A technical college's control-engineering lab needs a two-wheeled self-balancing robot for its benches. Students write the balance loop, load it over USB, send commands by radio and watch a real inverted pendulum stand, drive and turn. The college workshop, a light sheet and bench shop, builds five a year. Its laser cannot cut metal, one technician does the work, and there is no money for moulds.

The robots run indoors on dry, level floors and are stored in locker compartments. Beginners' code will topple them several times in a lesson, sometimes at full speed. After a backward fall the robot should get up by itself. Students replace what they burn out, so no repair may break a permanent joint.

The lab already owns balance chargers for 11.1 V three-cell lithium-polymer packs with XT30 supply plugs and 2.5 mm pitch balance plugs. The robot must run from such a pack, which comes off for charging.

| Target | Value |
|---|---|
| Yearly volume | 5 |
| Overall width | 150 mm at most |
| Standing height | 160 mm at most |
| Mass with pack | 800 g at most |
| Travel speed | 0.6 m/s at least |
| Run time on one charge | 45 min, at an average draw of up to 8.5 W |
| Clearance under the body, leaning up to 30° either way | 5 mm at least |
| Fall from upright at 0.6 m/s | no damage |
| Recovery from lying on its back | unaided |
| Replacing a motor or electronic module | hand tools, no permanent joint broken |
| Bought parts and materials | 120 euros a robot at most |

---

**What holds it up**

The motors work hardest when the robot gets up from its back, because the body's weight then acts at its full lever. I allow 800 g in all, of which about 180 g is wheels and rotors turning on the axle. With the centre of mass about 19 mm from the axle, the other 0.62 kg asks 0.62 × 9.81 × 0.019 = 0.116 N m, or 0.058 N m from each motor.

Geared DC motors with encoders would give this easily. But torque reverses constantly around upright, so gear backlash would sit in the middle of the balance loop, and encoders cost money. I take two NEMA 17 steppers with the wheels straight on their shafts. Counted steps replace the encoders.

The width limit bounds their length. Shafts stand out 24 mm on each side and the leads need a gap of 15 mm between the motors. Two 48 mm motors would make 96 + 15 + 48 = 159 mm, which is too wide. Two of 34 mm make 131 mm.

The motor is wound for 12 V: 34 Ω, 0.33 A, 0.23 N m holding. Microstepping on 11.1 V leaves an estimated 0.155 N m at standstill, nearly three times the need. At 150 rpm the winding's reactance, 2π × 125 Hz × 0.046 H = 36 Ω, has passed its resistance, and I expect only 0.055 N m. So the wheel must be large enough to reach the speed by then. An 87.6 mm tyre gives π × 0.0876 × 2.5 = 0.69 m/s.

**Something worth balancing**

About 410 g of motor lies on the axle, so the pack has to raise the centre of mass. Between the motors it would not fit anyway, being 18 mm thick against the 15 mm gap. I stack upward: motors, a deck, the control board on 8 mm standoffs, then a shelf with the pack on top. The 62 g pack, 71 mm above the axle, supplies about half of the body's moment. It sits toward the rear, so the robot balances leaning about 9° forward. I accept that, because the loop only needs a different zero.

At 8.5 W, 45 minutes takes 6.4 Wh. Using four fifths of a charge, I need 8 Wh, and a 750 mAh pack holds 8.3 Wh.

**A frame from one sheet**

The cost aim and the laser point to flat pieces that slot together. Milled aluminium loses on machine time and money. Acrylic would cut as well, but it weighs nearly twice as much as plywood and cracks from sharp slot corners in a fall. I use 3 mm birch plywood, the thinnest sheet stocked, for the whole frame and the wheels.

Two side plates stand 83 mm apart, each with a motor on its inner face. Two cross plates and the deck box in the motors. Tabs carry the shear, and slots are 0.3 mm wider than the sheet.

If everything were glued, the motors would be trapped. The left one has to move 24 mm inward to free its shaft, and the gap is 15 mm. So the left plate is glued, while the right plate comes off after two M3 screws into square nuts in the deck, plus the shelf screw on that side. At 0.15 N m a screw pulls about 250 N, which puts 18.5 MPa on the plywood edge under the nut. I keep to that torque. Whether the wood creeps under it and lets the screws loosen has to be tried before release.

**Falling over**

On its back the robot rests on both tyres and on a straight length of each side plate's rear edge, 6° below level. The battery strap stays about 3.5 mm off the floor and the shelf edge 1.5 mm. In front, each side plate has a lobe that meets the floor about 75° forward of upright. Toppling onto the lobes lowers the 0.5 kg body's centre of mass by about 10 mm, which releases 0.05 J, and 0.6 m/s adds ½ × 0.69 × 0.6² = 0.12 J, so I count on 0.2 J. A backward fall lowers the centre of mass by 24 mm, so the rear edges have to take 0.12 + 0.12 = 0.24 J. A second layer is glued inside each lobe.

**Wheels without a mould**

Hobby wheels would need an adapter to the shaft anyway, so I build up my own. A 76 mm spoked disc carries an O-ring, 72 × 6, as its tyre. A 78 mm ring glued to each face, located by three beech pegs, makes the groove. The rings are chamfered 0.7 mm on the router, because a square corner would press nearly 0.5 mm into the cord.

A D-shaped hole in the 3 mm disc would see about 68 MPa at 0.23 N m and crush. A turned acetal hub spreads the torque over 13 mm of the shaft's flat, at about 18 MPa. The flat carries the torque, and an M3 set screw only keeps the wheel on. Each wheel carries 3.4 N, 18.5 mm from the motor face. I assume that the motor's bearings allow 28 N there, to be confirmed on its data sheet.

**Board and wires**

Controller, two stepper drivers, inertial sensor and radio are bought modules in sockets on one 75 × 54 mm FR4 board, etched and drilled in the shop. The board sits 3.5 mm right of centre. That leaves 0.5 mm at the right side plate and 7.5 mm at the left, where the eight motor leads come up round its edge to two keyed plugs. From the motors' rear caps they hang in the gap between the motors, tied with slack, and pass through a slot in the deck. No wire crosses a turning joint. The supply runs from the in-line plug through a toggle switch to the board. There it passes a 2 A fuse, because a shorted driver would otherwise draw the pack's full current through 3 A plugs. Behind the fuse it feeds the drivers and a 5 V regulator for the logic, which 11.1 V would burn out. Fuse and regulator stand in sockets like the other modules, and a Schottky diode keeps the USB supply from running back through the regulator. The controller's USB socket faces the open rear, so code can be loaded with the shelf in place.

**Building and opening it**

The cross plates are glued to the deck. Each side plate gets its doubler and motor, then the left one is glued on and the right one screwed on while the motor plugs are passed up through the slot. The board goes down over the leads, the modules plug in, and the shelf slides in from the rear and takes one screw on each side. The pack, in its cover, and the wheels come last.

For a burnt module, a student unplugs the pack, takes out the two shelf screws, which are clear of the wheels, and draws the shelf back. For a motor, the board comes off too and the leads' tie is cut, then come the wheels, since the right wheel hides the deck screws, and then the right plate.

**Against the brief**

- Volume: five a year need no moulds or dedicated tooling, but the technician's hours have still to be added up.
- Width: met, 131 mm over the shaft ends against 150 mm.
- Height: met, about 140 mm of the 160 mm allowed.
- Mass: about 690 g by estimate, to be weighed.
- Speed: 0.69 m/s by calculation at 11.1 V. Torque there, especially on a nearly flat pack, is to be tested.
- Run time: 8.3 × 0.8 / 8.5 gives 47 minutes on paper. The motors take 2 × 0.33² × 34 = 7.4 W, which leaves 1.1 W for logic and losses. To be tested.
- Clearance: met, 6.5 mm at worst where 5 mm is asked, under the side plates' feet at about 19° forward lean.
- Falls: to be tested. The lobe's lower root is only about 4 mm wide and the doubler doesn't reach it. The stress there has to be worked out first; if it is too high, the root must be widened or the doubler extended over it.
- Getting up from its back: to be tested. At 690 g it needs 0.047 N m a motor against 0.155, but also a short run of the wheels. The torque left at the speed they reach is still to be calculated.
- Repairs: met. Modules pull out of sockets, and motors come out by screws, plugs and one cut cable tie, with no glue or solder broken.
- Pack and charger: the XT30 and balance plugs match. Running from the pack is to be tested.
- Cost: not costed; the parts list must be priced against 120 euros before release. Plywood, O-ring tyres, stock modules and the lack of gears and encoders serve it.

Two trade-offs remain. A hard forward fall can roll over the lobes onto the upper tips, with the tyres off the floor, and then someone must stand the robot up. And without encoders a lost step goes unnoticed.

A fall that pierces or crushes a cell can set the pack on fire, and strapped on bare it would have only the side plates beside it. So it sits under the strap in a cover of 1.5 mm polycarbonate, cut with the shears and folded down over front, rear and right end. The cover's walls stand on the shelf. What stays open is the last 6 mm of the top, where the leads come out beside the taller left side plate, and a slit of about 3.5 mm at each right-hand corner. Before any robot is released to students, the cover has to be tried in falls with a dummy pack.

design.py (build123d, millimetres) builds the pieces and their assembly, and ends with product, the parts list, where each made piece names the folder of its shop programs. Its other words: bodies: what moves as one, the first standing still; joins: how the copies of a body hold; joints: a tree, each at 0 in the pose drawn; holds_by: the pair that keeps a setting, or hand, or load; rolls: how it runs on the floor; rocks: how it rocks; cables: drawn only; order: each copy with the way it comes from, and how far; show: about six seconds of the product at work; along: threaded on before the wire is fixed; in_place: wound, tied or threaded where it sits; yearly: how many are made in a year; spec: the ratings, loads, sizes and flows of such a product; drives: what moves each axis; balances: it walks, flies, swims or balances. Part 1 of 2:

FILE: design.py
"""Body coordinates: x along the axle, y up the body from the axle, z toward its front.
Deck, shelf and board are drawn from above: x along the axle, y toward the rear."""
import math

from build123d import *


# Frame of five-ply birch
PLY = 3
SLOT_PLAY, TAB_LEAD_IN = 0.3, 0.5
INNER_HALF = 41.5  # centre to the inner face of a side plate
FRAME_HALF = 27.4  # axle to the outer face of a cross plate
LEAN = 6  # the body lies this far below level
M3, M3_PITCH, M3_CLEAR = 3, 0.5, 3.4

CROSS_LOW, CROSS_ARCH = -8.4, 5.3  # lower edge at the ends and in the middle
ARCH_FOOT, ARCH_CROWN, ARCH_R = 35.5, 24.5, 12
CROSS_TAB_AT, CROSS_TAB_W = 9.5, 15
TOP_TAB_W = 32
HEAD_NOTCH_W, HEAD_NOTCH_DEEP = 7, 3.5  # room for the heads of the board screws

DECK_AT = 26
DECK_TAB_W, DECK_SCREWS = 12, (-13, 13)
WIRE_SLOT_W, WIRE_SLOT_L = 9, 36

# The shelf slides in from the rear and is held by a screw on each side; with it out, modules and board lift straight up
SHELF_AT = 59
SHELF_FRONT, SHELF_REAR = -9.5, 36
HORN_W, HORN_TIP, HORN_R = 5, -13.5, 3
SHELF_TAB_W, SHELF_LEAD_IN, SHELF_SCREW = 13, 1, -2.5
SHELF_TAB_AT = SHELF_REAR - SHELF_TAB_W / 2
LEAD_HOLE_AT, LEAD_HOLE_D = (36, 23), 4

# The right side plate comes off, so that either motor can be changed. Frame screws take 0.15 N m: 250 N, 18 MPa under the nut
FRAME_NUT_AT, FRAME_SLOT_L = 8, 13  # from the edge of deck and shelf to the captive nut, and to the end of its slot
NUT_GRIP = 0.1  # the pocket is this much narrower than the nut
DECK_SCREW_HOLES = [(DECK_AT + PLY / 2, -at) for at in DECK_SCREWS]
SHELF_SCREW_HOLE = (SHELF_AT + PLY / 2, -SHELF_SCREW)

DOUBLER_L, DOUBLER_W, DOUBLER_R = 23, 7, 2.5
DOUBLER_AT, DOUBLER_ANGLE = (17.5, 38), -15

# Wheel
DISC_D, TYRE_CORD = 76, 5.8  # an O-ring 72 x 6, as it is when stretched 5 % onto its seat
TYRE_D = DISC_D + 2 * TYRE_CORD
AXLE_HIGH = TYRE_D / 2
RING_D, RING_BORE = 78, 55
GROOVE_CHAMFER = 0.7  # the flanks of the tyre's groove
SPOKES = 6
PEGS, PEG_D, PEG_PCD = 3, 3, 64  # at the end of every second spoke; they centre the rings on the disc
PEG_PLAY = 0.1  # for the glue
WINDOW_ROOT, WINDOW_ROOT_W, WINDOW_FLARE, WINDOW_R = 15.5, 5.6, 38, 1
HUB_AT = 4.5  # motor face to the hub
BOSS_D, BOSS_L = 13, 7
FLANGE_D, FLANGE_L = 26, 5.5
SPIGOT_D, SPIGOT_L, SPIGOT_PLAY = 10, 2.5, 0.2
HUB_CHAMFER, HUB_DRILL = 0.4, 3.7
HUB_GRIP, HUB_RELIEF_R = 0.02, 1.3  # the bore is the shaft's D, this much tight over the flat, with reliefs for the cutter at its corners
HUB_SCREWS, HUB_PCD, HUB_SCREW_ANGLE = 4, 19, 45
WHEEL_SCREW_CLEAR, HUB_PILOT_D, HUB_PILOT_L = 2.4, 1.6, 4.5  # the wheel screws form their threads in blind holes
SET_SCREW_AT, SET_SCREW_L = 5, 5
HUB_FACE = BOSS_L + FLANGE_L
DISC_AT = HUB_AT + HUB_FACE
LEFT_SPIN, RIGHT_SPIN = 142, 248

# Side plate: corners (up the body, toward the front, radius)
BACK_FLAT = [(up, (up * math.sin(math.radians(LEAN)) - AXLE_HIGH) / math.cos(math.radians(LEAN)), 10) for up in (52, 78)]  # it lies on this
SIDE_BACK = [(-20.5, -21, 5), (-13, -24, 3), (-8, -31.5, 8), (38, -31.5, 15), *BACK_FLAT, (85, -24, 12), (86, -10, 2)]
SIDE_TIPS = [(97, -4.5, 1), (84, 2, 1), (94, 13, 1), (80, 8.5, 10), (62, 15, 30), (45, 19.5, 40), (33, 25, 8)]
SIDE_LOBES = [(30, 32, 1), (33, 35, 3), (32, 41.5, 6), (24, 45.5, 4), (19.5, 41.5, 1), (13, 47.5, 8), (5, 47.5, 7), (1, 40.3, 2), (-2, 39.5, 8), (-9, 35, 10)]
SIDE_FOOT = [(-11, 25, 0.5), (-15, 26, 5), (-20.5, 24.5, 4.5), (-22.3, 18.5, 0.5), (-29, 17, 12), (-36, 12, 1.5), (-33, 8, 4), (-26.5, 6.3, 2), (-22.3, -1, 1), (-24.8, -4, 1.5)]
SIDE_SLIT = [(-7, 27.8, 0.3), (-0.5, 31.3, 8), (10, 31.5, 20), (20, 30, 0.3), (8, 34.2, 20), (1, 36, 2), (-2.5, 33, 8)]
PILOT_PLAY = 0.3

# Stepper motor, NEMA 17; front face at z = 0, shaft toward +z, leads toward +y
HOLDING_TORQUE = 0.23  # N m with 0.33 A in both phases; 34 ohm and 46 mH a phase
STANDSTILL_TORQUE, RUNNING_TORQUE, RUNNING_SPEED = 0.155, 0.055, 900  # N m and degrees a second, in sixteenth steps on 11.1 V
MOTOR_SIDE, MOTOR_L, MOTOR_CORNER, CAP_EDGE = 42.3, 34, 3.8, 0.4
FRONT_CAP_L, STACK_L, CAP_EAR = 10, 13, 2
STACK_CORNER_D, STACK_FLAT = 50, 26.4
LAMINATIONS, LAMINATION_SEAM = 20, 0.08
MOTOR_PITCH, PILOT_D, PILOT_L = 31, 22, 2
SHAFT_D, SHAFT_L, SHAFT_FLAT, SHAFT_FLAT_L = 5, 24, 4.5, 18
LABEL_W, LABEL_L, LABEL_R, LABEL_T = 12.6, 25, 1.5, 0.1
STATOR_BORE, AIR_GAP, YOKE_FLATS = 26, 0.05, 36.5
POLES, POLE_NECK, POLE_SHOE, POLE_SPAN, POLE_TEETH = 8, 4, 1.6, 39, 6
ROTOR_TEETH, TOOTH_GAP, TOOTH_DEEP = 50, 0.9, 0.7
MAGNET_D, MAGNET_L = 24, 2
FORMER_WALL, FORMER_END = 0.5, 4
COIL_BUILD, COIL_DEEP = 3, 2.4
BEARING_D, BEARING_L, BEARING_RACE_D, BEARING_BOSS_D = 16, 5, 8.5, 20  # 625
ROTOR_SPACER_D, ROTOR_SPACER_L = 7.5, 4.5
WAVE_L, CAP_WALL, CAP_HOLE, CAP_ROOM_FLATS = 0.5, 3, 9, 37
TIE_SCREW_L, TIE_SINK_D, TIE_SINK = 25, 6, 2.6
GROMMET_W, GROMMET_L, GROMMET_AT = 8, 3, -28.6
FILM_T, LEAD_BOARD = 0.1, (12, 4, 0.9)
STACK_END = -FRONT_CAP_L - STACK_L
STACK_MID = -FRONT_CAP_L - STACK_L / 2
CUP_L = (STACK_L - MAGNET_L) / 2
BEARINGS_AT = (-FRONT_CAP_L + ROTOR_SPACER_L, STACK_END - ROTOR_SPACER_L - BEARING_L)
HUB_FLAT = SHAFT_FLAT - SHAFT_D / 2 - HUB_GRIP  # from the axis
HUB_RELIEF_AT = (HUB_FLAT - HUB_RELIEF_R, math.sqrt((SHAFT_D / 2) ** 2 - HUB_FLAT ** 2))
HUB_SINK = SHAFT_L - SHAFT_FLAT_L - HUB_AT  # a countersink leads the shaft in and stops on the end of its flat
MOTOR_HOLES = [(x * MOTOR_PITCH / 2, y * MOTOR_PITCH / 2) for x in (-1, 1) for y in (-1, 1)]

# Fasteners: ISO 7045, ISO 4026, ISO 7089 and DIN 127
M3_HEAD = (5.6, 2.4)
FLANGE_SCREW_L, FRAME_SCREW_L, BOARD_SCREW_L = 8, 16, 6
WHEEL_SCREW_D, WHEEL_SCREW_PITCH, WHEEL_SCREW_L, WHEEL_SCREW_HEAD = 2, 0.8, 7, (4.5, 1.6)
NUT_FLATS, NUT_H, NUT_CORNER = 8, 2, 0.5  # square
WASHER_D, WASHER_BORE, WASHER_T = 7, 3.2, 0.5
LOCK_D, LOCK_T = 6.2, 0.8  # spring washer
SPACER_FLATS, SPACER_L = 5.5, 8

# Control board, about its own centre
BOARD_L, BOARD_W, BOARD_T, BOARD_R = 75, 54, 1.6, 1
BOARD_SHIFT = 3.5  # right of the robot's centre
BOARD_AT = DECK_AT + PLY + SPACER_L
BOARD_HOLE_D, BOARD_HOLE_X, BOARD_HOLE_Y = 3.2, 34, 23.5
BOARD_HOLES = [(x * BOARD_HOLE_X, y * BOARD_HOLE_Y) for x in (-1, 1) for y in (-1, 1)]
PIN_PITCH, PIN_SIDE, PIN_L, PIN_HOLE, TAIL_D, TAIL_L = 2.54, 0.64, 6, 1, 0.7, 3  # 2.54 mm headers
SOCKET_W, SOCKET_H, HEADER_H, CARD_T = 2.5, 8.5, 2.5, 1.6
CONTACT_GRIP = 0.04  # pins and plugs are this much wider than their sockets
CONTACT_SIDE = PIN_SIDE - CONTACT_GRIP
BARB_AT, BARB = 1.5, (1.6, CONTACT_SIDE, 1)  # holds a contact in its strip
DRIVERS_AT, DRIVER_SIZE, DRIVER_ROWS, DRIVER_PINS = [(-22.2, -15.1), (-22.2, 15.1)], (15.2, 20.3), 12.7, 8  # A4988 carriers
SENSOR_AT, SENSOR_SIZE, SENSOR_PINS = (18.1, -23), (21, 16), 8  # GY-521
CONTROLLER_AT, CONTROLLER_SIZE, CONTROLLER_ROWS, CONTROLLER_PINS = (-4, 6.6), (18, 43.2), 15.24, 15  # Arduino Nano
RADIO_AT, RADIO_SIZE, RADIO_PINS = (14.5, -5.5), (15.5, 37.5), 6  # HC-05
CARD_MARGIN = 1.5  # pin row to the edge of sensor and radio
DISC_CAP_AT, DISC_CAP_D, DISC_CAP_T, DISC_CAP_H, DISC_CAP_PITCH = (-6.5, -22), 8, 2.5, 9, 5
REGULATOR_AT, REGULATOR_SIZE, REGULATOR_PINS = (5.3, -20.9), (10.2, 12.7), 4  # its card reaches over the disc capacitor
FUSE_AT, FUSE_SIZE, FUSE_PINS, FUSE_PITCH = (32.5, -14), (8.5, 4, 8), 3, 2 * PIN_PITCH  # its leads take the outer two of three contacts
DIODE_AT, DIODE_L, DIODE_D, DIODE_LEAD, DIODE_PITCH = (17, -14.5), 5.2, 2.7, 0.8, 10.16  # under the sensor
XH_PITCH, XH_END, XH_W, XH_H, XH_WALL, XH_FLOOR, XH_MATED, XH_OFFSET = 2.5, 2.45, 5.75, 7, 0.8, 2, 9.8, 0.525  # JST XH
MOTOR_SOCKETS_AT = [(-34.5, -7.2), (-34.5, 7.2)]
SUPPLY_SOCKET_AT = (26, 22)

# Battery, strap and switch, on the shelf
BATTERY_AT, BATTERY_SIZE, BATTERY_R = (-10, 17), (62, 25, 18), 2  # its lead end lies at the left side plate
COVER_T, COVER_PLAY, COVER_RELIEF, COVER_LEADS = 1.5, 0.2, 0.5, 6  # the pack's cover; its top stops short of the lead end
COVER_W, COVER_TOP, COVER_R = BATTERY_SIZE[1] + 2 * (COVER_PLAY + COVER_T), BATTERY_SIZE[2] + COVER_T, BATTERY_R + COVER_T
BALANCE_PINS, BALANCE_AT = 4, -4.2  # JST XH, tucked under the strap, from the middle of the pack
XT_AT = (22.5, 5.8)  # where the halves of the XT30 in-line plug meet, from the middle of the pack
XT_W, XT_T, XT_KEY, XT_WALL, XT_PITCH, XT_PIN_D = 10.2, 5.2, 1, 0.7, 5, 2  # XT30
XT_FEMALE_L, XT_MALE_L, XT_NOSE_L, XT_SLEEVE_D, XT_SLEEVE_L = 6.4, 9.7, 5.6, 3, 4  # XT30
STRAP_W, STRAP_T, STRAP_SLOT = 12, 1, (13, 2)
SWITCH_AT, SWITCH_HOLE = (34.5, 11), 6.2
SWITCH_BUSH_D, SWITCH_PITCH, SWITCH_BUSH_L, SWITCH_CASE, SWITCH_COVER = 6, 0.75, 9, (13.2, 7.9, 9.7), 0.6
SWITCH_PIVOT, SWITCH_LEVER, SWITCH_TIP, SWITCH_BALL, SWITCH_TILT = 6.9, 11.1, 3, 4.3, 12.5
SWITCH_NUT, SWITCH_WASHER, SWITCH_TERMINALS, SWITCH_TERMINAL = (8, 2), (10, 6.2, 0.5), (-4.7, 0), (0.8, 2, 4.2)

# Wires
LEAD_D, POWER_D, LEAD_PITCH, BEND_R = 1.1, 1.4, 1.3, 4.6
TIE_AT, TIE_BUNDLE, TIE_W, TIE_T, TIE_HEAD = (4, 8, -13), 3.2, 2.5, 1, (4, 3, 4)
LEFT_LOOP = [(TIE_AT[0], TIE_AT[1], TIE_AT[2] + reach) for reach in (5, -9)]  # the slack between the motors
RIGHT_LOOP = [(2, 11, 2), (-2, 11, 14)]
OVER_MOTOR, GAP_RUN, SLOT_RUN, UNDER_BOARD, EDGE_RUN = 25.2, 3.5, 12, 32, 17.5
EDGE_BEND, ARCH_TOP = (-38.5, 42.5, 22), (-27, 54, 19)  # round the board's left edge
PACK_EXIT, PACK_ARCH, PACK_LIE = -28, (-25, 3), (-14, 7)  # the pack's leads leave it, arch over and lie under the strap, from its middle
PLUG_BOW = (39.5, 8)  # slack behind the in-line plug: how far it bows to the right, and to how high above the shelf
RED_LOOP, BLACK_LOOP = (-3, 55), (-6, 56.6)  # slack for drawing the shelf out: how far forward, and how high
BLACK_RUN = (37.5, 44)  # past the switch's terminals
LINK_D, LINK_PADS, LINK_RUN = 0.7, [(-20.5, -23), (-0.8, -22.5)], -26.2  # the wire link along the front edge of the board's underside

BODY = Pos(0, 0, AXLE_HIGH) * Rot(-LEAN, 0, 0)
UP = (Align.CENTER, Align.CENTER, Align.MIN)
DOWN = (Align.CENTER, Align.CENTER, Align.MAX)


def rounded(corners):
    """An outline through corners (x, y, radius), counter-clockwise."""
    with BuildSketch(mode=Mode.PRIVATE) as outline:
        Polygon(*[(x, y) for x, y, _ in corners], align=None)
        for x, y, radius in corners:
            if radius:
                fillet(outline.vertices().sort_by_distance((x, y, 0))[0], radius)
    return outline.sketch


def tab(width):
    """A tab through a side plate, about the plate's inner face, with its lead-in."""
    with BuildSketch(mode=Mode.PRIVATE) as outline:
        Rectangle(2 * PLY, width)
        chamfer(outline.vertices(), TAB_LEAD_IN)
    return outline.sketch


def nut_slot():
    """The slot for a frame screw and its captive nut, about the edge that it enters."""
    with BuildSketch(mode=Mode.PRIVATE) as outline:
        Rectangle(FRAME_SLOT_L, M3_CLEAR, align=(Align.MAX, Align.CENTER))
        with Locations((-FRAME_NUT_AT, 0)):
            Rectangle(NUT_H + SLOT_PLAY, NUT_FLATS - NUT_GRIP, align=(Align.MAX, Align.CENTER))
    return outline.sketch


def row(pins, pitch=PIN_PITCH):
    """Places of a row of pins about its middle."""
    return [(k - (pins - 1) / 2) * pitch for k in range(pins)]


# Frame

def make_left_side_plate():
    outline, slit = rounded(SIDE_BACK + SIDE_TIPS + SIDE_LOBES + SIDE_FOOT), rounded(SIDE_SLIT)
    with BuildPart() as plate:
        with BuildSketch() as profile:
            add(outline)
            add(slit, mode=Mode.SUBTRACT)
            with Locations(*[(CROSS_TAB_AT, side * (FRAME_HALF - PLY / 2)) for side in (-1, 1)]):
                Rectangle(CROSS_TAB_W + SLOT_PLAY, PLY + SLOT_PLAY, mode=Mode.SUBTRACT)
            with Locations((DECK_AT + PLY / 2, 0)):
                Rectangle(PLY + SLOT_PLAY, DECK_TAB_W + SLOT_PLAY, mode=Mode.SUBTRACT)
            with Locations((SHELF_AT + PLY / 2, SHELF_TAB_W - SHELF_REAR)):  # open to the rear
                Rectangle(PLY + SLOT_PLAY, 2 * SHELF_TAB_W, align=(Align.CENTER, Align.MAX), mode=Mode.SUBTRACT)
            chamfer(profile.vertices().sort_by_distance((SHELF_AT + PLY / 2, -SHELF_REAR, 0))[:2], SHELF_LEAD_IN)
        extrude(amount=PLY)
        Hole((PILOT_D + PILOT_PLAY) / 2)  # NEMA 17 pilot and screws
        with Locations(*MOTOR_HOLES, SHELF_SCREW_HOLE):
            Hole(M3_CLEAR / 2)
    return plate.part


def make_right_side_plate():
    blank = make_left_side_plate()
    with BuildPart() as plate:
        add(blank)
        with Locations(*DECK_SCREW_HOLES):
            Hole(M3_CLEAR / 2)
    return plate.part


def make_bumper_doubler():
    with BuildPart() as doubler:
        with BuildSketch():
            RectangleRounded(DOUBLER_L, DOUBLER_W, DOUBLER_R)
        extrude(amount=PLY)
    return doubler.part


def make_cross_plate():
    half = [(ARCH_CROWN, CROSS_ARCH, ARCH_R), (ARCH_FOOT, CROSS_LOW, ARCH_R), (INNER_HALF, CROSS_LOW, 0), (INNER_HALF, DECK_AT, 0)]
    outline = rounded(half + [(-x, y, radius) for x, y, radius in reversed(half)])
    with BuildPart() as plate:
        with BuildSketch():
            add(outline)
            with Locations(*[(side * INNER_HALF, CROSS_TAB_AT) for side in (-1, 1)]):
                add(tab(CROSS_TAB_W))
            with Locations((0, DECK_AT)):
                Rectangle(TOP_TAB_W, 2 * PLY)
            with Locations(*[(x, DECK_AT) for x in (BOARD_SHIFT - BOARD_HOLE_X, INNER_HALF - HEAD_NOTCH_W / 2)]):
                Rectangle(HEAD_NOTCH_W, 2 * HEAD_NOTCH_DEEP, mode=Mode.SUBTRACT)
        extrude(amount=PLY)
    return plate.part


def make_deck():
    with BuildPart() as deck:
        with BuildSketch():
            Rectangle(2 * INNER_HALF, 2 * FRAME_HALF)
            with Locations((-INNER_HALF, 0), (INNER_HALF, 0)):
                add(tab(DECK_TAB_W))
            with Locations(*[(INNER_HALF, at) for at in DECK_SCREWS]):
                add(nut_slot(), mode=Mode.SUBTRACT)
            with Locations((0, -FRAME_HALF), (0, FRAME_HALF)):
                Rectangle(TOP_TAB_W + SLOT_PLAY, 2 * PLY, mode=Mode.SUBTRACT)
            SlotOverall(WIRE_SLOT_L, WIRE_SLOT_W, rotation=90, mode=Mode.SUBTRACT)
        extrude(amount=PLY)
        with Locations(*[(BOARD_SHIFT + x, y) for x, y in BOARD_HOLES]):
            Hole(M3_CLEAR / 2)
    return deck.part


def make_battery_shelf():
    half = [(INNER_HALF - HORN_W, SHELF_FRONT, HORN_R), (INNER_HALF - HORN_W, HORN_TIP, 0), (INNER_HALF, HORN_TIP, TAB_LEAD_IN), (INNER_HALF, SHELF_REAR, 0)]
    outline = rounded(half + [(-x, y, radius) for x, y, radius in reversed(half)])
    reach = (COVER_W + STRAP_SLOT[1]) / 2
    with BuildPart() as shelf:
        with BuildSketch():
            add(outline)
            with Locations(*[(side * INNER_HALF, SHELF_TAB_AT) for side in (-1, 1)]):
                add(tab(SHELF_TAB_W))
            with Locations(Pos(INNER_HALF, SHELF_SCREW), Pos(-INNER_HALF, SHELF_SCREW) * Rot(0, 0, 180)):
                add(nut_slot(), mode=Mode.SUBTRACT)
            with Locations(*[(BATTERY_AT[0], BATTERY_AT[1] + side * reach) for side in (-1, 1)]):
                Rectangle(*STRAP_SLOT, mode=Mode.SUBTRACT)
        extrude(amount=PLY)
        with Locations(SWITCH_AT):
            Hole(SWITCH_HOLE / 2)
        with Locations(LEAD_HOLE_AT):
            Hole(LEAD_HOLE_D / 2)
    return shelf.part


# Wheel

def make_wheel_disc():
    rim_w = WINDOW_ROOT_W + 2 * (RING_BORE / 2 - WINDOW_ROOT) * math.tan(math.radians(WINDOW_FLARE))
    with BuildSketch() as window:
        Polygon((WINDOW_ROOT, -WINDOW_ROOT_W / 2), (RING_BORE / 2, -rim_w / 2), (RING_BORE / 2, rim_w / 2), (WINDOW_ROOT, WINDOW_ROOT_W / 2), align=None)
        Circle(RING_BORE / 2, mode=Mode.INTERSECT)
        fillet([corner for corner in window.vertices() if abs(corner.Y) > WINDOW_R], WINDOW_R)
    with BuildPart() as disc:
        with BuildSketch():
            Circle(DISC_D / 2)
            with PolarLocations(0, SPOKES, 180 / SPOKES):
                add(window.sketch, mode=Mode.SUBTRACT)
        extrude(amount=PLY)
        Hole((SPIGOT_D + SPIGOT_PLAY) / 2)
        with PolarLocations(HUB_PCD / 2, HUB_SCREWS, HUB_SCREW_ANGLE):
            Hole(WHEEL_SCREW_CLEAR / 2)
        with PolarLocations(PEG_PCD / 2, PEGS):
            Hole((PEG_D + PEG_PLAY) / 2)
    return disc.part


def make_wheel_ring():
    with BuildPart() as ring:
        with BuildSketch():
            Circle(RING_D / 2)
            Circle(RING_BORE / 2, mode=Mode.SUBTRACT)
        extrude(amount=PLY)
        chamfer(ring.faces().sort_by(Axis.Z)[-1].outer_wire().edges(), GROOVE_CHAMFER)
        with PolarLocations(PEG_PCD / 2, PEGS):
            Hole((PEG_D + PEG_PLAY) / 2)
    return ring.part


def make_wheel_peg():
    with BuildPart() as peg:
        Cylinder(PEG_D / 2, 3 * PLY, align=UP)
    return peg.part


def make_hub():
    end = HUB_FACE + SPIGOT_L
    with BuildPart() as hub:
        with BuildSketch(Plane.XZ) as section:
            Polygon((0, 0), (BOSS_D / 2, 0), (BOSS_D / 2, BOSS_L), (FLANGE_D / 2, BOSS_L), (FLANGE_D / 2, HUB_FACE), (SPIGOT_D / 2, HUB_FACE), (SPIGOT_D / 2, end), (0, end), align=None)
            corners = section.vertices().filter_by(lambda corner: corner.X > 0)
            chamfer(corners.group_by(Axis.Y)[0] + corners.group_by(Axis.Y)[-1] + corners.group_by(Axis.X)[-1], HUB_CHAMFER)
        revolve(axis=Axis.Z)
        with BuildSketch():  # for the NEMA 17 motor's D shaft; the flat carries the torque
            Circle(SHAFT_D / 2)
            with Locations((HUB_FLAT, 0)):
                Rectangle(SHAFT_D, SHAFT_D, align=(Align.MIN, Align.CENTER), mode=Mode.SUBTRACT)
            with Locations(*[(HUB_RELIEF_AT[0], side * HUB_RELIEF_AT[1]) for side in (-1, 1)]):
                Circle(HUB_RELIEF_R)
        extrude(amount=end, mode=Mode.SUBTRACT)
        for mouth, sink in ((Plane.XY.offset(end), HUB_CHAMFER), (Plane.YX, HUB_SINK)):
            with Locations(mouth):
                CounterSinkHole(HUB_DRILL / 2, SHAFT_D / 2 + sink, end, 90)
        with Locations((0, 0, HUB_FACE)):
            with PolarLocations(HUB_PCD / 2, HUB_SCREWS, HUB_SCREW_ANGLE):
                Hole(HUB_PILOT_D / 2, HUB_PILOT_L)
        with BuildSketch(Plane.YZ):
            with Locations((0, SET_SCREW_AT)):
                Circle(M3 / 2)
        extrude(amount=BOSS_D, mode=Mode.SUBTRACT)
    return hub.part


def make_tyre():
    with BuildPart() as tyre:
        Torus((TYRE_D - TYRE_CORD) / 2, TYRE_CORD / 2)
    return tyre.part


# Stepper motor, bought whole

def cap_blank(face, length):
    """An end cap from its joint with the stack, with four ears that centre the stack."""
    with BuildSketch(mode=Mode.PRIVATE) as outline:
        Rectangle(MOTOR_SIDE, MOTOR_SIDE)
        chamfer(outline.vertices(), MOTOR_CORNER)
    way = math.copysign(1, length)
    with BuildPart(mode=Mode.PRIVATE) as cap:
        with BuildSketch(Plane.XY.offset(face)):
            add(outline.sketch)
        extrude(amount=length)
        chamfer(cap.edges().group_by(Axis.Z)[-1 if length > 0 else 0], CAP_EDGE)
        with BuildSketch(Plane.XY.offset(face)):
            add(outline.sketch)
            Circle(STACK_CORNER_D / 2, mode=Mode.SUBTRACT)
            Rectangle(STACK_FLAT + 0.4, MOTOR_SIDE, mode=Mode.SUBTRACT)
            Rectangle(MOTOR_SIDE, STACK_FLAT + 0.4, mode=Mode.SUBTRACT)
        extrude(amount=-way * CAP_EAR)
        with BuildSketch(Plane.XY.offset(face)):
            RegularPolygon(CAP_ROOM_FLATS / 2, POLES, major_radius=False, rotation=180 / POLES)
        extrude(amount=length - way * CAP_WALL, mode=Mode.SUBTRACT)
        with BuildSketch(Plane.XY.offset(face + length)):
            Circle(BEARING_BOSS_D / 2)
        extrude(amount=way * FORMER_END - length)
    return cap.part


def make_motor_front_cap():
    blank = cap_blank(-FRONT_CAP_L, FRONT_CAP_L)
    with BuildPart() as cap:
        add(blank)
        Cylinder(PILOT_D / 2, PILOT_L, align=UP)
        chamfer(cap.edges().group_by(Axis.Z)[-1], 0.3)
        Hole(CAP_HOLE / 2)
        with Locations((0, 0, BEARINGS_AT[0] + BEARING_L)):
            Hole(BEARING_D / 2, FRONT_CAP_L)
        with Locations(*MOTOR_HOLES):
            Hole(M3 / 2, FRONT_CAP_L)
    return cap.part


def make_motor_rear_cap():
    blank = cap_blank(STACK_END, -MOTOR_L - STACK_END)
    with BuildPart() as cap:
        add(blank)
        Hole(CAP_HOLE / 2)
        with Locations((0, 0, BEARINGS_AT[1] - WAVE_L)):
            Cylinder(BEARING_D / 2, 2 * BEARING_L, align=UP, mode=Mode.SUBTRACT)
        with Locations(Plane(origin=(0, 0, -MOTOR_L), z_dir=(0, 0, -1))):
            with Locations(*MOTOR_HOLES):
                CounterBoreHole(WASHER_BORE / 2, TIE_SINK_D / 2, TIE_SINK, MOTOR_L + STACK_END)
        with Locations((0, MOTOR_SIDE / 2, GROMMET_AT)):
            Box(GROMMET_W, 2 * CAP_WALL, GROMMET_L, mode=Mode.SUBTRACT)
    return cap.part


def make_motor_stator():
    bore, sheet = STATOR_BORE / 2, STACK_L / LAMINATIONS
    tooth_angle = 360 / ROTOR_TEETH
    with BuildSketch() as pole:
        Polygon((0, 0), *[(YOKE_FLATS, side * YOKE_FLATS * math.tan(math.radians(POLE_SPAN / 2))) for side in (-1, 1)], align=None)
        Circle(bore + POLE_SHOE, mode=Mode.INTERSECT)
        Rectangle(YOKE_FLATS / 2, POLE_NECK, align=(Align.MIN, Align.CENTER))
        Circle(bore, mode=Mode.SUBTRACT)
        with PolarLocations(bore, POLE_TEETH - 1, -tooth_angle * (POLE_TEETH - 2) / 2, tooth_angle * (POLE_TEETH - 1)):
            Rectangle(2 * TOOTH_DEEP, TOOTH_GAP, mode=Mode.SUBTRACT)
    with BuildPart() as stator:
        with BuildSketch(Plane.XY.offset(STACK_END)):
            Rectangle(MOTOR_SIDE, MOTOR_SIDE)
            Circle(STACK_CORNER_D / 2, mode=Mode.INTERSECT)
            RegularPolygon(YOKE_FLATS / 2, POLES, major_radius=False, rotation=180 / POLES, mode=Mode.SUBTRACT)
            with PolarLocations(0, POLES):
                add(pole.sketch)
            with Locations(*MOTOR_HOLES):
                Circle(WASHER_BORE / 2, mode=Mode.SUBTRACT)
        extrude(amount=STACK_L)
        with BuildSketch(*[Plane.XY.offset(STACK_END + k * sheet) for k in range(1, LAMINATIONS)]):  # seams between the sheets
            Circle(STACK_CORNER_D)
            with BuildSketch(mode=Mode.SUBTRACT):
                Rectangle(MOTOR_SIDE - 2 * LAMINATION_SEAM, MOTOR_SIDE - 2 * LAMINATION_SEAM)
                Circle(STACK_CORNER_D / 2 - LAMINATION_SEAM, mode=Mode.INTERSECT)
        extrude(amount=LAMINATION_SEAM, mode=Mode.SUBTRACT)
    return stator.part


def pole_planes(radius):
    """A plane across each pole, facing outward, with x round the stator."""
    return [Plane(Rot(0, 0, k * 360 / POLES) * Plane.YZ.offset(radius).location * Pos(0, STACK_MID)) for k in range(POLES)]


def make_motor_former():
    shoe = STATOR_BORE / 2 + POLE_SHOE
    with BuildPart() as former:
        with BuildSketch(Plane.XY.offset(STACK_MID)):
            RegularPolygon(YOKE_FLATS / 2, POLES, major_radius=False, rotation=180 / POLES)
            RegularPolygon(YOKE_FLATS / 2 - FORMER_WALL, POLES, major_radius=False, rotation=180 / POLES, mode=Mode.SUBTRACT)
        extrude(amount=STACK_L / 2 + FORMER_END, both=True)
        with BuildSketch(*pole_planes(shoe)):
            Rectangle(POLE_NECK + 2 * FORMER_WALL, STACK_L + 2 * FORMER_WALL)
        extrude(amount=YOKE_FLATS / 2 - shoe)
        with BuildSketch(*pole_planes(shoe)):
            RectangleRounded(POLE_NECK + 2 * COIL_BUILD, STACK_L + 2 * COIL_BUILD, FORMER_WALL)
        extrude(amount=FORMER_WALL)
        with BuildSketch(*pole_planes(shoe)):
            Rectangle(POLE_NECK, STACK_L)
        extrude(amount=YOKE_FLATS / 2 - shoe, mode=Mode.SUBTRACT)
    return former.part


def make_motor_coils():
    wide, long = POLE_NECK + 2 * FORMER_WALL, STACK_L + 2 * FORMER_WALL
    with BuildPart() as coils:
        with BuildSketch(*pole_planes(STATOR_BORE / 2 + POLE_SHOE + FORMER_WALL)):
            RectangleRounded(wide + 2 * COIL_BUILD, long + 2 * COIL_BUILD, COIL_BUILD)
            Rectangle(wide, long, mode=Mode.SUBTRACT)
        extrude(amount=COIL_DEEP)
    return coils.part


def make_motor_film():
    with BuildPart() as film:
        with BuildSketch(Plane.XY.offset(STACK_END - FORMER_END)):
            RegularPolygon(YOKE_FLATS / 2, POLES, major_radius=False, rotation=180 / POLES)
            Circle(STATOR_BORE / 2, mode=Mode.SUBTRACT)
        extrude(amount=-FILM_T)
    return film.part


def make_motor_lead_board():
    with BuildPart() as board:
        with Locations((0, (CAP_ROOM_FLATS - LEAD_BOARD[1]) / 2, STACK_END - FORMER_END - FILM_T)):
            Box(*LEAD_BOARD, align=DOWN)
    return board.part


def make_motor_grommet():
    with BuildPart() as grommet:
        with BuildSketch(Plane.XZ.offset(-MOTOR_SIDE / 2)):
            with Locations((0, GROMMET_AT)):
                Rectangle(GROMMET_W, GROMMET_L)
                with Locations(*[(x, 0) for x in row(4, LEAD_PITCH)]):
                    Circle(LEAD_PITCH / 2 - 0.05, mode=Mode.SUBTRACT)
        extrude(amount=(MOTOR_SIDE - CAP_ROOM_FLATS) / 2)
    return grommet.part


def make_motor_label():
    with BuildPart() as label:
        with BuildSketch(Plane.XZ.offset(MOTOR_SIDE / 2)):
            with Locations((0, STACK_MID)):
                RectangleRounded(LABEL_L, LABEL_W, LABEL_R)
        extrude(amount=LABEL_T)
    return label.part


def make_motor_shaft():
    rear = BEARINGS_AT[1] - WAVE_L
    with BuildPart() as shaft:
        with Locations((0, 0, rear)):
            Cylinder(SHAFT_D / 2, SHAFT_L - rear, align=UP)
        chamfer(shaft.edges().filter_by(GeomType.CIRCLE), 0.3)
        with Locations((SHAFT_FLAT, 0, SHAFT_L)):
            Box(SHAFT_D, SHAFT_D, SHAFT_FLAT_L, align=DOWN, mode=Mode.SUBTRACT)
    return shaft.part


def make_motor_rotor_cup():
    radius = STATOR_BORE / 2 - AIR_GAP
    with BuildPart() as cup:
        with BuildSketch():
            Circle(radius)
            Circle(SHAFT_D / 2, mode=Mode.SUBTRACT)
            with PolarLocations(radius, ROTOR_TEETH):
                Rectangle(2 * TOOTH_DEEP, TOOTH_GAP, mode=Mode.SUBTRACT)
        extrude(amount=CUP_L)
    return cup.part


def sleeve(outside, bore, length):
    """A plain ring standing on z = 0."""
    with BuildPart() as ring:
        with BuildSketch():
            Circle(outside / 2)
            Circle(bore / 2, mode=Mode.SUBTRACT)
        extrude(amount=length)
    return ring.part


def make_motor_magnet():
    return sleeve(MAGNET_D, SHAFT_D, MAGNET_L)


def make_motor_spacer():
    return sleeve(ROTOR_SPACER_D, SHAFT_D, ROTOR_SPACER_L)


def make_motor_inner_ring():
    return sleeve(BEARING_RACE_D, SHAFT_D, BEARING_L)


def make_motor_outer_ring():
    with BuildPart() as ring:  # with its balls and shields
        Cylinder(BEARING_D / 2, BEARING_L, align=UP)
        Hole(BEARING_RACE_D / 2 + AIR_GAP)
        with Locations((0, 0, 0), (0, 0, BEARING_L)):
            Cylinder(BEARING_D / 2 - 1.2, 0.6, mode=Mode.SUBTRACT)
    return ring.part


def make_motor_wave_washer():
    return sleeve(BEARING_D - 0.4, BEARING_D - 4, WAVE_L)  # flat, at its fitted height


# Fasteners

def pan_screw(thread, length, head_d, head_h):
    """A pan head screw with its cross recess."""
    with BuildPart() as screw:
        Cylinder(head_d / 2, head_h, align=UP)
        fillet(screw.edges().group_by(Axis.Z)[-1], head_h / 2)
        Cylinder(thread / 2, length, align=DOWN)
        chamfer(screw.edges().group_by(Axis.Z)[0], thread / 8)
        with BuildSketch(Plane.XY.offset(head_h)):
            Rectangle(thread, thread / 4)
            Rectangle(thread / 4, thread)
        extrude(amount=-thread / 2, mode=Mode.SUBTRACT)
    return screw.part


def make_motor_tie_screw():
    return pan_screw(M3, TIE_SCREW_L, *M3_HEAD)


def washered_screw(length):
    """An M3 pan head screw with its captive spring washer and flat washer, as one solid"""
    plain = pan_screw(M3, length, *M3_HEAD)
    with BuildPart() as screw:
        with Locations((0, 0, WASHER_T + LOCK_T)):
            add(plain)
        Cylinder(WASHER_D / 2, WASHER_T, align=UP)
        with Locations((0, 0, WASHER_T)):
            Cylinder(LOCK_D / 2, LOCK_T, align=UP)
    return screw.part


def make_flange_screw():
    return washered_screw(FLANGE_SCREW_L)


def make_frame_screw():
    return washered_screw(FRAME_SCREW_L)


def make_wheel_screw():
    return pan_screw(WHEEL_SCREW_D, WHEEL_SCREW_L, *WHEEL_SCREW_HEAD)


def make_board_screw():
    return pan_screw(M3, BOARD_SCREW_L, *M3_HEAD)


def make_set_screw():
    with BuildPart() as screw:
        Cylinder(M3 / 2, SET_SCREW_L, align=DOWN)
        chamfer(screw.edges().group_by(Axis.Z)[0], 0.35)
        with BuildSketch():
            RegularPolygon(0.75, 6, major_radius=False)
        extrude(amount=-2, mode=Mode.SUBTRACT)
    return screw.part


def tapped_hexagon(flats, thread, length):
    """A nut or standoff, with its flats toward x."""
    with BuildPart() as nut:
        with BuildSketch():
            RegularPolygon(flats / 2, 6, major_radius=False, rotation=30)
            Circle(thread / 2, mode=Mode.SUBTRACT)
        extrude(amount=length)
    return nut.part


def make_frame_nut():
    with BuildPart() as nut:
        Box(NUT_FLATS, NUT_FLATS, NUT_H, align=UP)
        chamfer(nut.edges().filter_by(Axis.Z), NUT_CORNER)
        Hole(M3 / 2)
    return nut.part


def make_board_spacer():
    return tapped_hexagon(SPACER_FLATS, M3, SPACER_L)


# Control board and what plugs into it

# Each row of pins: middle, count, pitch, direction (0 along x, 90 along y)
DRIVER_SOCKETS = [((x + side * DRIVER_ROWS / 2, y), DRIVER_PINS, PIN_PITCH, 90) for x, y in DRIVERS_AT for side in (-1, 1)]
CONTROLLER_SOCKETS = [((CONTROLLER_AT[0] + side * CONTROLLER_ROWS / 2, CONTROLLER_AT[1]), CONTROLLER_PINS, PIN_PITCH, 90) for side in (-1, 1)]
EIGHT_WAY_SOCKETS = DRIVER_SOCKETS + [(SENSOR_AT, SENSOR_PINS, PIN_PITCH, 0)]
RADIO_SOCKET = (RADIO_AT, RADIO_PINS, PIN_PITCH, 0)
REGULATOR_SOCKET = (REGULATOR_AT, REGULATOR_PINS, PIN_PITCH, 90)
FUSE_SOCKET = (FUSE_AT, FUSE_PINS, PIN_PITCH, 90)
MOTOR_SOCKETS = [(at, 4, XH_PITCH, 90) for at in MOTOR_SOCKETS_AT]
SUPPLY_SOCKET = (SUPPLY_SOCKET_AT, 2, XH_PITCH, 90)
PIN_ROWS = EIGHT_WAY_SOCKETS + CONTROLLER_SOCKETS + MOTOR_SOCKETS + [SUPPLY_SOCKET, RADIO_SOCKET, REGULATOR_SOCKET, FUSE_SOCKET, (DISC_CAP_AT, 2, DISC_CAP_PITCH, 0), (DIODE_AT, 2, DIODE_PITCH, 0)]


def make_control_board():
    with BuildPart() as board:
        with BuildSketch():
            RectangleRounded(BOARD_L, BOARD_W, BOARD_R)
            with Locations(*BOARD_HOLES):
                Circle(BOARD_HOLE_D / 2, mode=Mode.SUBTRACT)
            with Locations(*[Pos(*at) * Rot(0, 0, angle) * Pos(x, 0) for at, pins, pitch, angle in PIN_ROWS for x in row(pins, pitch)], *LINK_PADS):
                Circle(PIN_HOLE / 2, mode=Mode.SUBTRACT)
        extrude(amount=BOARD_T)
    return board.part


def make_socket_strip(pins):
    with BuildPart() as strip:
        Box(pins * PIN_PITCH, SOCKET_W, SOCKET_H, align=UP)
        with Locations(*[(x, 0, SOCKET_H) for x in row(pins)]):
            Box(CONTACT_SIDE, CONTACT_SIDE, SOCKET_H, align=DOWN, mode=Mode.SUBTRACT)  # between the contact springs
        with Locations(*[(x, 0, BARB_AT) for x in row(pins)]):
            Box(*BARB, mode=Mode.SUBTRACT)
    return strip.part


def make_socket_contact():
    with BuildPart() as contact:
        Cylinder(TAIL_D / 2, TAIL_L, align=DOWN)
        Box(CONTACT_SIDE, CONTACT_SIDE, SOCKET_H - PIN_L, align=UP)  # without its springs
        with Locations((0, 0, BARB_AT)):
            Box(*BARB)
    return contact.part


def header(places):
    """A module's pins in their plastic beads, under its card at z = 0."""
    with BuildPart() as pins:
        with BuildSketch() as beads:
            with Locations(*places):
                Rectangle(PIN_PITCH - 0.04, PIN_PITCH - 0.04)
            chamfer(beads.vertices(), 0.45)
        extrude(amount=-HEADER_H)
        with Locations(*places):
            Box(PIN_SIDE, PIN_SIDE, HEADER_H + PIN_L, align=DOWN)
    return pins.part


def card(size, middle=0, holes=()):
    """A module's own circuit board."""
    with BuildPart() as board:
        with BuildSketch():
            with Locations((0, middle)):
                Rectangle(*size)
            for at in holes:
                with Locations(at):
                    Circle(M3 / 2, mode=Mode.SUBTRACT)
        extrude(amount=CARD_T)
    return board.part


def chips(parts):
    """The parts (x, y, length, width, height) on top of a module's card"""
    with BuildPart() as blocks:
        for x, y, *size in parts:
            with Locations((x, y, CARD_T)):
                Box(*size, align=UP)
    return blocks.part


def make_driver_card():
    return card(DRIVER_SIZE)


def make_driver_pins():
    return header([(side * DRIVER_ROWS / 2, y) for side in (-1, 1) for y in row(DRIVER_PINS)])


def make_driver_chips():
    return chips([(0, -1, 5, 5, 0.9), (1, 7.5, 3, 3.5, 1.3), (-4, -2.5, 1.3, 2, 0.6), (-4, 1, 1.3, 2, 0.6), (-1, -6, 3.2, 1.6, 0.9)])  # driver, current trimmer, shunts, capacitor


def make_sensor_card():
    return card(SENSOR_SIZE, SENSOR_SIZE[1] / 2 - CARD_MARGIN, [(-8, 12), (8, 12)])


def make_sensor_pins():
    return header([(x, 0) for x in row(SENSOR_PINS)])


def make_sensor_chips():
    small = [(x, y, 0.8, 1.6, 0.6) for y, places in ((4.8, (4.6, 6.1, 7.6)), (6.6, (-3.1, -4.6, -6.1)), (9.2, (-3.1, -4.6, 4.6, 6.1))) for x in places]  # lamp, resistors, capacitors
    return chips([(0.8, 6.8, 4, 4, 0.9), (-8.7, 5.8, 3, 1.6, 1.1), (0.8, 11.9, 3.2, 1.6, 1.6), (-8.7, 9.2, 1.6, 0.8, 0.8), *small])  # MPU-6050, regulator and its two capacitors


def make_controller_card():
    return card(CONTROLLER_SIZE)


def make_controller_pins():
    return header([(side * CONTROLLER_ROWS / 2, y) for side in (-1, 1) for y in row(CONTROLLER_PINS)])


def make_controller_chips():
    return chips([(0, 5, 7, 7, 1), (0, -5, 6, 3.5, 2), (0, -1, 3.2, 1.3, 0.9)])  # ATmega328P, reset button, resonator


def make_controller_usb():
    with BuildPart() as socket:  # USB mini-B
        with Locations((0, CONTROLLER_SIZE[1] / 2 - 3, CARD_T)):
            Box(7.7, 9.2, 4, align=UP)
            with Locations((0, 1.5, 0.45)):
                Box(6.9, 6.2, 3.1, align=UP, mode=Mode.SUBTRACT)
    return socket.part


def make_radio_card():
    return card(RADIO_SIZE, RADIO_SIZE[1] / 2 - CARD_MARGIN)


def make_radio_pins():
    return header([(x, 0) for x in row(RADIO_PINS)])


def make_radio_chips():
    return chips([(0, 22, 13, 27, 0.8), (0, 22, 6, 6, 1.8), (0, 13, 8, 6, 1.8), (4, 5, 3, 1.6, 1.1)])  # carrier with aerial, radio, memory, regulator


def make_disc_capacitor():
    with BuildPart() as capacitor:
        with Locations(Pos(0, 0, DISC_CAP_H - DISC_CAP_D / 2) * Rot(90, 0, 0)):
            Cylinder(DISC_CAP_D / 2, DISC_CAP_T)
        fillet(capacitor.edges().filter_by(GeomType.CIRCLE), 1)
        with Locations(*[(x, 0) for x in row(2, DISC_CAP_PITCH)]):
            Cylinder(TAIL_D, DISC_CAP_D / 2, align=UP)
            Cylinder(TAIL_D / 2, TAIL_L, align=DOWN)
    return capacitor.part


def make_regulator_card():
    return card(REGULATOR_SIZE, REGULATOR_SIZE[1] / 2 - CARD_MARGIN)


def make_regulator_pins():
    return header([(x, 0) for x in row(REGULATOR_PINS)])


def make_regulator_chips():
    return chips([(0, 6.5, 4, 4, 1.2), (2.5, 2.5, 3, 3, 0.9), (-3, 2.5, 3, 1.6, 0.9)])  # inductor, regulator, capacitor


def make_fuse():
    with BuildPart() as fuse:
        Box(*FUSE_SIZE, align=UP)
        with Locations(*[(x, 0) for x in row(2, FUSE_PITCH)]):
            Box(PIN_SIDE, PIN_SIDE, PIN_L, align=DOWN)
    return fuse.part


def make_diode():
    with BuildPart() as diode:
        with Locations(Pos(0, 0, DIODE_D) * Rot(0, 90, 0)):
            Cylinder(DIODE_D / 2, DIODE_L)
        with Locations((0, 0, DIODE_D)):
            Box(DIODE_PITCH + DIODE_LEAD, DIODE_LEAD, DIODE_LEAD)
        with Locations(*[(x, 0) for x in row(2, DIODE_PITCH)]):
            Box(DIODE_LEAD, DIODE_LEAD, DIODE_D, align=UP)
            Cylinder(TAIL_D / 2, TAIL_L, align=DOWN)
    return diode.part


def make_xh_socket(pins):
    """JST XH, open at the top, with the keyway in its long wall."""
    length = (pins - 1) * XH_PITCH + 2 * XH_END
    with BuildPart() as socket:
        with Locations((0, -XH_OFFSET)):
            Box(length, XH_W, XH_H, align=UP)
            with Locations((0, 0, XH_FLOOR)):
                Box(length - 2 * XH_WALL - CONTACT_GRIP, XH_W - 2 * XH_WALL - CONTACT_GRIP, XH_H, align=UP, mode=Mode.SUBTRACT)
            with Locations(*[(x, XH_W / 2, XH_FLOOR) for x in row(2, (pins - 1) * XH_PITCH)]):
                Box(1, 3 * XH_WALL, XH_H, align=UP, mode=Mode.SUBTRACT)
        with Locations(*[(x, 0) for x in row(pins, XH_PITCH)]):
            Cylinder(TAIL_D / 2, TAIL_L, align=DOWN)
    return socket.part


def make_xh_plug(pins):
    length = (pins - 1) * XH_PITCH + 2 * XH_END
    with BuildPart() as plug:
        with Locations((0, -XH_OFFSET, XH_FLOOR)):
            Box(length - 2 * XH_WALL, XH_W - 2 * XH_WALL, XH_MATED - XH_FLOOR, align=UP)
            with Locations(*[(x, XH_W / 2 - XH_WALL) for x in row(2, (pins - 1) * XH_PITCH)]):
                Box(0.8, 2 * XH_WALL, XH_H - XH_FLOOR, align=UP)
        with Locations((0, -XH_OFFSET, XH_MATED)):
            Box(length, XH_W - 2 * XH_WALL, XH_WALL, align=DOWN)
        with Locations(*[(x, 0, XH_MATED) for x in row(pins, XH_PITCH)]):
            Hole(POWER_D / 2, XH_FLOOR)
    return plug.part


# Supply

def make_battery():
    with BuildPart() as battery:
        Box(*BATTERY_SIZE, align=UP)
        fillet(battery.edges(), BATTERY_R)
    return battery.part


def make_pack_cover():
    """Folded down over the front, rear and right end of the pack."""
    length, _, high = BATTERY_SIZE
    half, end = COVER_W / 2, length / 2 + COVER_PLAY
    outside = rounded([(-half, 0, 0), (half, 0, 0), (half, COVER_TOP, COVER_R), (-half, COVER_TOP, COVER_R)])
    inside = rounded([(COVER_T - half, 0, 0), (half - COVER_T, 0, 0), (half - COVER_T, high, BATTERY_R), (COVER_T - half, high, BATTERY_R)])
    flap = rounded([(end, 0, 0), (end + COVER_T, 0, 0), (end + COVER_T, COVER_TOP, COVER_R), (end - 2 * COVER_R, COVER_TOP, 0), (end - 2 * COVER_R, high, 0), (end, high, BATTERY_R)])
    with BuildPart() as cover:
        with BuildSketch(Plane.YZ.offset(-length / 2)):
            add(outside)
            add(inside, mode=Mode.SUBTRACT)
        extrude(amount=length / 2 + end - BATTERY_R - COVER_RELIEF)
        with BuildSketch(Plane.XZ):
            add(flap)
        extrude(amount=half - COVER_R - COVER_RELIEF, both=True)
        with Locations((-length / 2, 0, COVER_TOP)):  # for the pack's leads
            Box(2 * COVER_LEADS, 2 * COVER_W, 2 * (COVER_R + COVER_RELIEF), mode=Mode.SUBTRACT)
    return cover.part


def make_battery_strap():
    """Round shelf, covered pack and balance plug."""
    wide, high = COVER_W, COVER_TOP
    plug_half, top = (BALANCE_PINS - 1) * XH_PITCH / 2 + XH_END, high + XH_W - XH_WALL
    flanks = []
    for side in (1, -1):
        edge = BALANCE_AT + side * plug_half
        inward, rise = wide / 2 - COVER_R - side * edge, top - high + COVER_R
        turn = math.atan2(inward, rise) + math.asin(COVER_R / math.hypot(inward, rise))
        flanks += [(side * wide / 2, -PLY, 0), (side * wide / 2, high - COVER_R * (1 - math.tan(turn / 2)), COVER_R), (edge, top, 0)][::side]
    inside = rounded(flanks)
    with BuildPart() as strap:
        with BuildSketch(Plane.YZ):
            add(inside)
            offset(amount=STRAP_T)
            add(inside, mode=Mode.SUBTRACT)
        extrude(amount=STRAP_W / 2, both=True)
    return strap.part


def xt_section(inset=0):
    """Across an XT30 plug: round at the minus pole and square at the plus pole, which keys it."""
    half_w, half_t = XT_W / 2 - inset, XT_T / 2 - inset
    return rounded([(-half_w, -half_t, XT_KEY), (half_w, -half_t, half_t - 0.1), (half_w, half_t, half_t - 0.1), (-half_w, half_t, XT_KEY)])


def xt_half(length):
    """One half's grip from z = 0, with the sleeved solder cups at its end."""
    section, poles = xt_section(), [(x, 0, length) for x in row(2, XT_PITCH)]
    with BuildPart() as half:
        extrude(section, amount=length, dir=(0, 0, 1))
        with Locations(*poles):
            Cylinder(XT_SLEEVE_D / 2, XT_SLEEVE_L, align=UP)
            Cylinder(POWER_D / 2, XT_SLEEVE_L, align=UP, mode=Mode.SUBTRACT)
    return half.part


def make_battery_plug():
    grip, nose = xt_half(XT_FEMALE_L), xt_section(XT_WALL + 0.05)
    with BuildPart() as plug:  # XT30, female
        add(grip)
        extrude(nose, amount=XT_NOSE_L, dir=(0, 0, -1))
        chamfer(plug.edges().group_by(Axis.Z)[0], 0.3)
        with Locations(*[(x, 0) for x in row(2, XT_PITCH)]):
            Cylinder(XT_PIN_D / 2 - CONTACT_GRIP / 2, XT_NOSE_L, align=DOWN, mode=Mode.SUBTRACT)
    return plug.part


def make_supply_plug():
    grip, mouth = xt_half(XT_MALE_L), xt_section(XT_WALL)
    with BuildPart() as plug:  # XT30, male
        add(grip)
        extrude(mouth, amount=XT_NOSE_L, dir=(0, 0, 1), mode=Mode.SUBTRACT)
        with Locations(*[(x, 0, XT_NOSE_L) for x in row(2, XT_PITCH)]):
            Cylinder(XT_PIN_D / 2, XT_NOSE_L - XT_WALL, align=DOWN)
    return plug.part


def make_switch_bush():
    with BuildPart() as bush:  # M6 x 0.75, with the cover of the case
        Box(*SWITCH_CASE[:2], SWITCH_COVER, align=DOWN)
        Cylinder(SWITCH_BUSH_D / 2, SWITCH_BUSH_L, align=UP)
        chamfer(bush.edges().group_by(Axis.Z)[-1], 0.4)
        with Locations((0, 0, SWITCH_BUSH_L)):
            Hole(SWITCH_BALL / 2 + 0.05, SWITCH_BUSH_L / 2)
    return bush.part


def make_switch_nut():
    return tapped_hexagon(SWITCH_NUT[0], SWITCH_BUSH_D, SWITCH_NUT[1])


def make_switch_washer():
    return sleeve(*SWITCH_WASHER)  # without its teeth


def make_switch_case():
    length, wide, high = SWITCH_CASE
    with BuildPart() as case:
        with Locations((0, 0, -SWITCH_COVER)):
            Box(length - 0.4, wide - 0.4, high - SWITCH_COVER, align=DOWN)
        chamfer(case.edges().group_by(Axis.Z)[0], 0.5)
    return case.part


def make_switch_terminals():
    with BuildPart() as terminals:
        with Locations(*[(x, 0, -SWITCH_CASE[2]) for x in SWITCH_TERMINALS]):
            Box(*SWITCH_TERMINAL, align=DOWN)
    return terminals.part


def make_switch_lever():
    with BuildPart() as lever:
        Sphere(SWITCH_BALL / 2)
        Cone(1, SWITCH_TIP / 2, SWITCH_LEVER, align=UP)
        with Locations((0, 0, SWITCH_LEVER)):
            Sphere(SWITCH_TIP / 2)
    return lever.part


def make_cable_tie():
    with BuildPart() as tie:
        Cylinder(TIE_BUNDLE / 2 + TIE_T, TIE_W)
        with Locations((0, -(TIE_BUNDLE + TIE_HEAD[1]) / 2 - TIE_T / 2)):
            Box(*TIE_HEAD)
        fillet(tie.edges().filter_by(Axis.Y), 1)
        Hole(TIE_BUNDLE / 2)
    return tie.part


# Places

def level(high):
    """Deck, shelf or board at that height above the axle."""
    return BODY * Pos(0, high, 0) * Rot(-90, 0, 0)


def upright(x):
    """A plate along the side of the frame."""
    return BODY * Plane.YZ.offset(x).location


MOTORS = [BODY * Plane((side * INNER_HALF, 0, 0), (0, 0, -side), (side, 0, 0)).location for side in (-1, 1)]
WHEELS = [motor * Rot(0, 0, spin) for motor, spin in zip(MOTORS, (LEFT_SPIN, RIGHT_SPIN))]
FRAME_JOINTS = [BODY * Plane((side * INNER_HALF, *at), (0, 0, -side), (side, 0, 0)).location
                for side, holes in ((1, DECK_SCREW_HOLES), (1, [SHELF_SCREW_HOLE]), (-1, [SHELF_SCREW_HOLE])) for at in holes]
BOARD = level(BOARD_AT) * Pos(BOARD_SHIFT, 0)
PARTS = BOARD * Pos(0, 0, BOARD_T)
CARDS = PARTS * Pos(0, 0, SOCKET_H + HEADER_H)
PACK = level(SHELF_AT + PLY) * Pos(*BATTERY_AT)
IN_LINE = PACK * Plane((*XT_AT, COVER_TOP + XT_T / 2), (0, 1, 0), (1, 0, 0)).location
BALANCE_HIGH = XH_W / 2 - XH_WALL + XH_OFFSET  # the balance plug's pins above the pack
BALANCE = PACK * Plane(((XH_MATED + XH_FLOOR) / 2, BALANCE_AT, COVER_TOP + BALANCE_HIGH), (0, -1, 0), (-1, 0, 0)).location
SWITCH = level(SHELF_AT) * Pos(*SWITCH_AT) * Rot(0, 0, 90)


def seat(socket):
    """Where a row of pins stands on the board."""
    return PARTS * Pos(*socket[0]) * Rot(0, 0, socket[3])

# Wiring

def wire(diameter, colour, corners, radius=BEND_R):
    """A wire through corners in body coordinates, bent round each of them."""
    points = [(BODY * Pos(corner)).position for corner in corners]
    ways = [(b - a).normalized() for a, b in zip(points, points[1:])]
    backs = [0, *[radius * math.tan(math.radians(a.get_angle(b)) / 2) for a, b in zip(ways, ways[1:])], 0]
    through = []
    for a, b, way, lead, trail in zip(points, points[1:], ways, backs, backs[1:]):
        straight = (b - a).length - lead - trail
        if straight > 0.5:
            through += [(a + way * lead, way), (b - way * trail, way)]
        else:
            through += [(a + (b - a) * (lead / (lead + trail)), way)]
    return {"d": diameter, "finish": colour + " plastic", "through": [["body", list(at), list(way)] for at, way in through]}


def on_plug(at, x=0):
    """The mouth of a plug, in body coordinates."""
    return Vector(BOARD_SHIFT + at[0], BOARD_AT + BOARD_T + XH_MATED - 1, -at[1] + x)


def motor_leads(side, loop, plug_at):
    """From the lead board down into the gap, up through the deck, under the board and round its left edge to the plug."""
    start, front = side * (INNER_HALF + GROMMET_AT), -math.copysign(1, plug_at[1])
    leads = []
    for k, colour in enumerate(("yellow", "blue", "green", "red")):
        flat, pin = front * row(4, -LEAD_PITCH)[k], on_plug(plug_at, front * row(4, -XH_PITCH)[k])
        packed = Vector(row(2, LEAD_PITCH)[k // 2], row(2, LEAD_PITCH)[k % 2], 0)
        edge, arch = (Vector(x, y, front * z + flat) for x, y, z in (EDGE_BEND, ARCH_TOP))
        arch += Vector(0, k * LEAD_D, 0)
        corners = [(start, (CAP_ROOM_FLATS - LEAD_BOARD[1]) / 2, flat), (start, OVER_MOTOR, flat), (side * GAP_RUN, OVER_MOTOR, flat), *[Vector(at) + packed for at in loop],
                   (0, UNDER_BOARD, front * SLOT_RUN + flat), (edge.X, UNDER_BOARD, front * EDGE_RUN + flat), edge, arch, (pin.X, arch.Y, pin.Z), pin]
        leads.append(wire(LEAD_D, colour, corners))
    return leads


def on_pack(x, y, high):
    """A place above the top of the pack's cover, from the middle of the pack, in body coordinates."""
    return Vector(BATTERY_AT[0] + x, SHELF_AT + PLY + COVER_TOP + high, -BATTERY_AT[1] - y)


def pack_leads():
    """The pack's own leads: two under the strap to its half of the in-line plug, and a tap on each end of each cell to the balance plug."""
    leads, cup = [], XT_AT[0] - XT_FEMALE_L
    for colour, pole in zip(("red", "black"), row(2, XT_PITCH)):
        run = [(PACK_EXIT, -COVER_T), PACK_ARCH, *[(x, POWER_D / 2) for x in PACK_LIE], (cup - XT_SLEEVE_L - 1.5, XT_T / 2), (cup, XT_T / 2)]
        leads.append(wire(POWER_D, colour, [on_pack(x, XT_AT[1] + pole, high) for x, high in run]))
    for colour, pin in zip(("red", "yellow", "blue", "black"), row(BALANCE_PINS, XH_PITCH)):
        run = [(PACK_EXIT, -COVER_T), PACK_ARCH, (PACK_LIE[0], BALANCE_HIGH), ((XH_FLOOR - XH_MATED) / 2 + 1, BALANCE_HIGH)]
        leads.append(wire(LEAD_D, colour, [on_pack(x, BALANCE_AT + pin, high) for x, high in run]))
    return leads


def supply_leads():
    """From the in-line plug down through the shelf and its tie: red through the switch, black past it, and both in a loop to the board's plug."""
    low = SHELF_AT - SWITCH_CASE[2] - SWITCH_TERMINAL[2] / 2
    outgoing, common = (Vector(SWITCH_AT[0], low, -SWITCH_AT[1] - terminal) for terminal in SWITCH_TERMINALS)

    def down(side, to):
        cup, hole = on_pack(XT_AT[0] + XT_MALE_L, XT_AT[1] + side * XT_PITCH / 2, XT_T / 2), Vector(LEAD_HOLE_AT[0] + side * POWER_D / 2, 0, -LEAD_HOLE_AT[1])
        return [cup, (PLUG_BOW[0], cup.Y, cup.Z), (hole.X, SHELF_AT + PLY + PLUG_BOW[1], hole.Z), (hole.X, to, hole.Z)]

    def loop(side, x, start, forward, high):
        pin = on_plug(SUPPLY_SOCKET_AT, -side * XH_PITCH / 2)
        return [(x, start, -forward), (pin.X, high, -forward), (pin.X, high, pin.Z), pin]

    return [wire(POWER_D, "red", [*down(-1, low), common]),
            wire(POWER_D, "red", [outgoing, *loop(-1, outgoing.X, low, *RED_LOOP)]),
            wire(POWER_D, "black", [*down(1, BLACK_RUN[1]), *loop(1, *BLACK_RUN, *BLACK_LOOP)])]
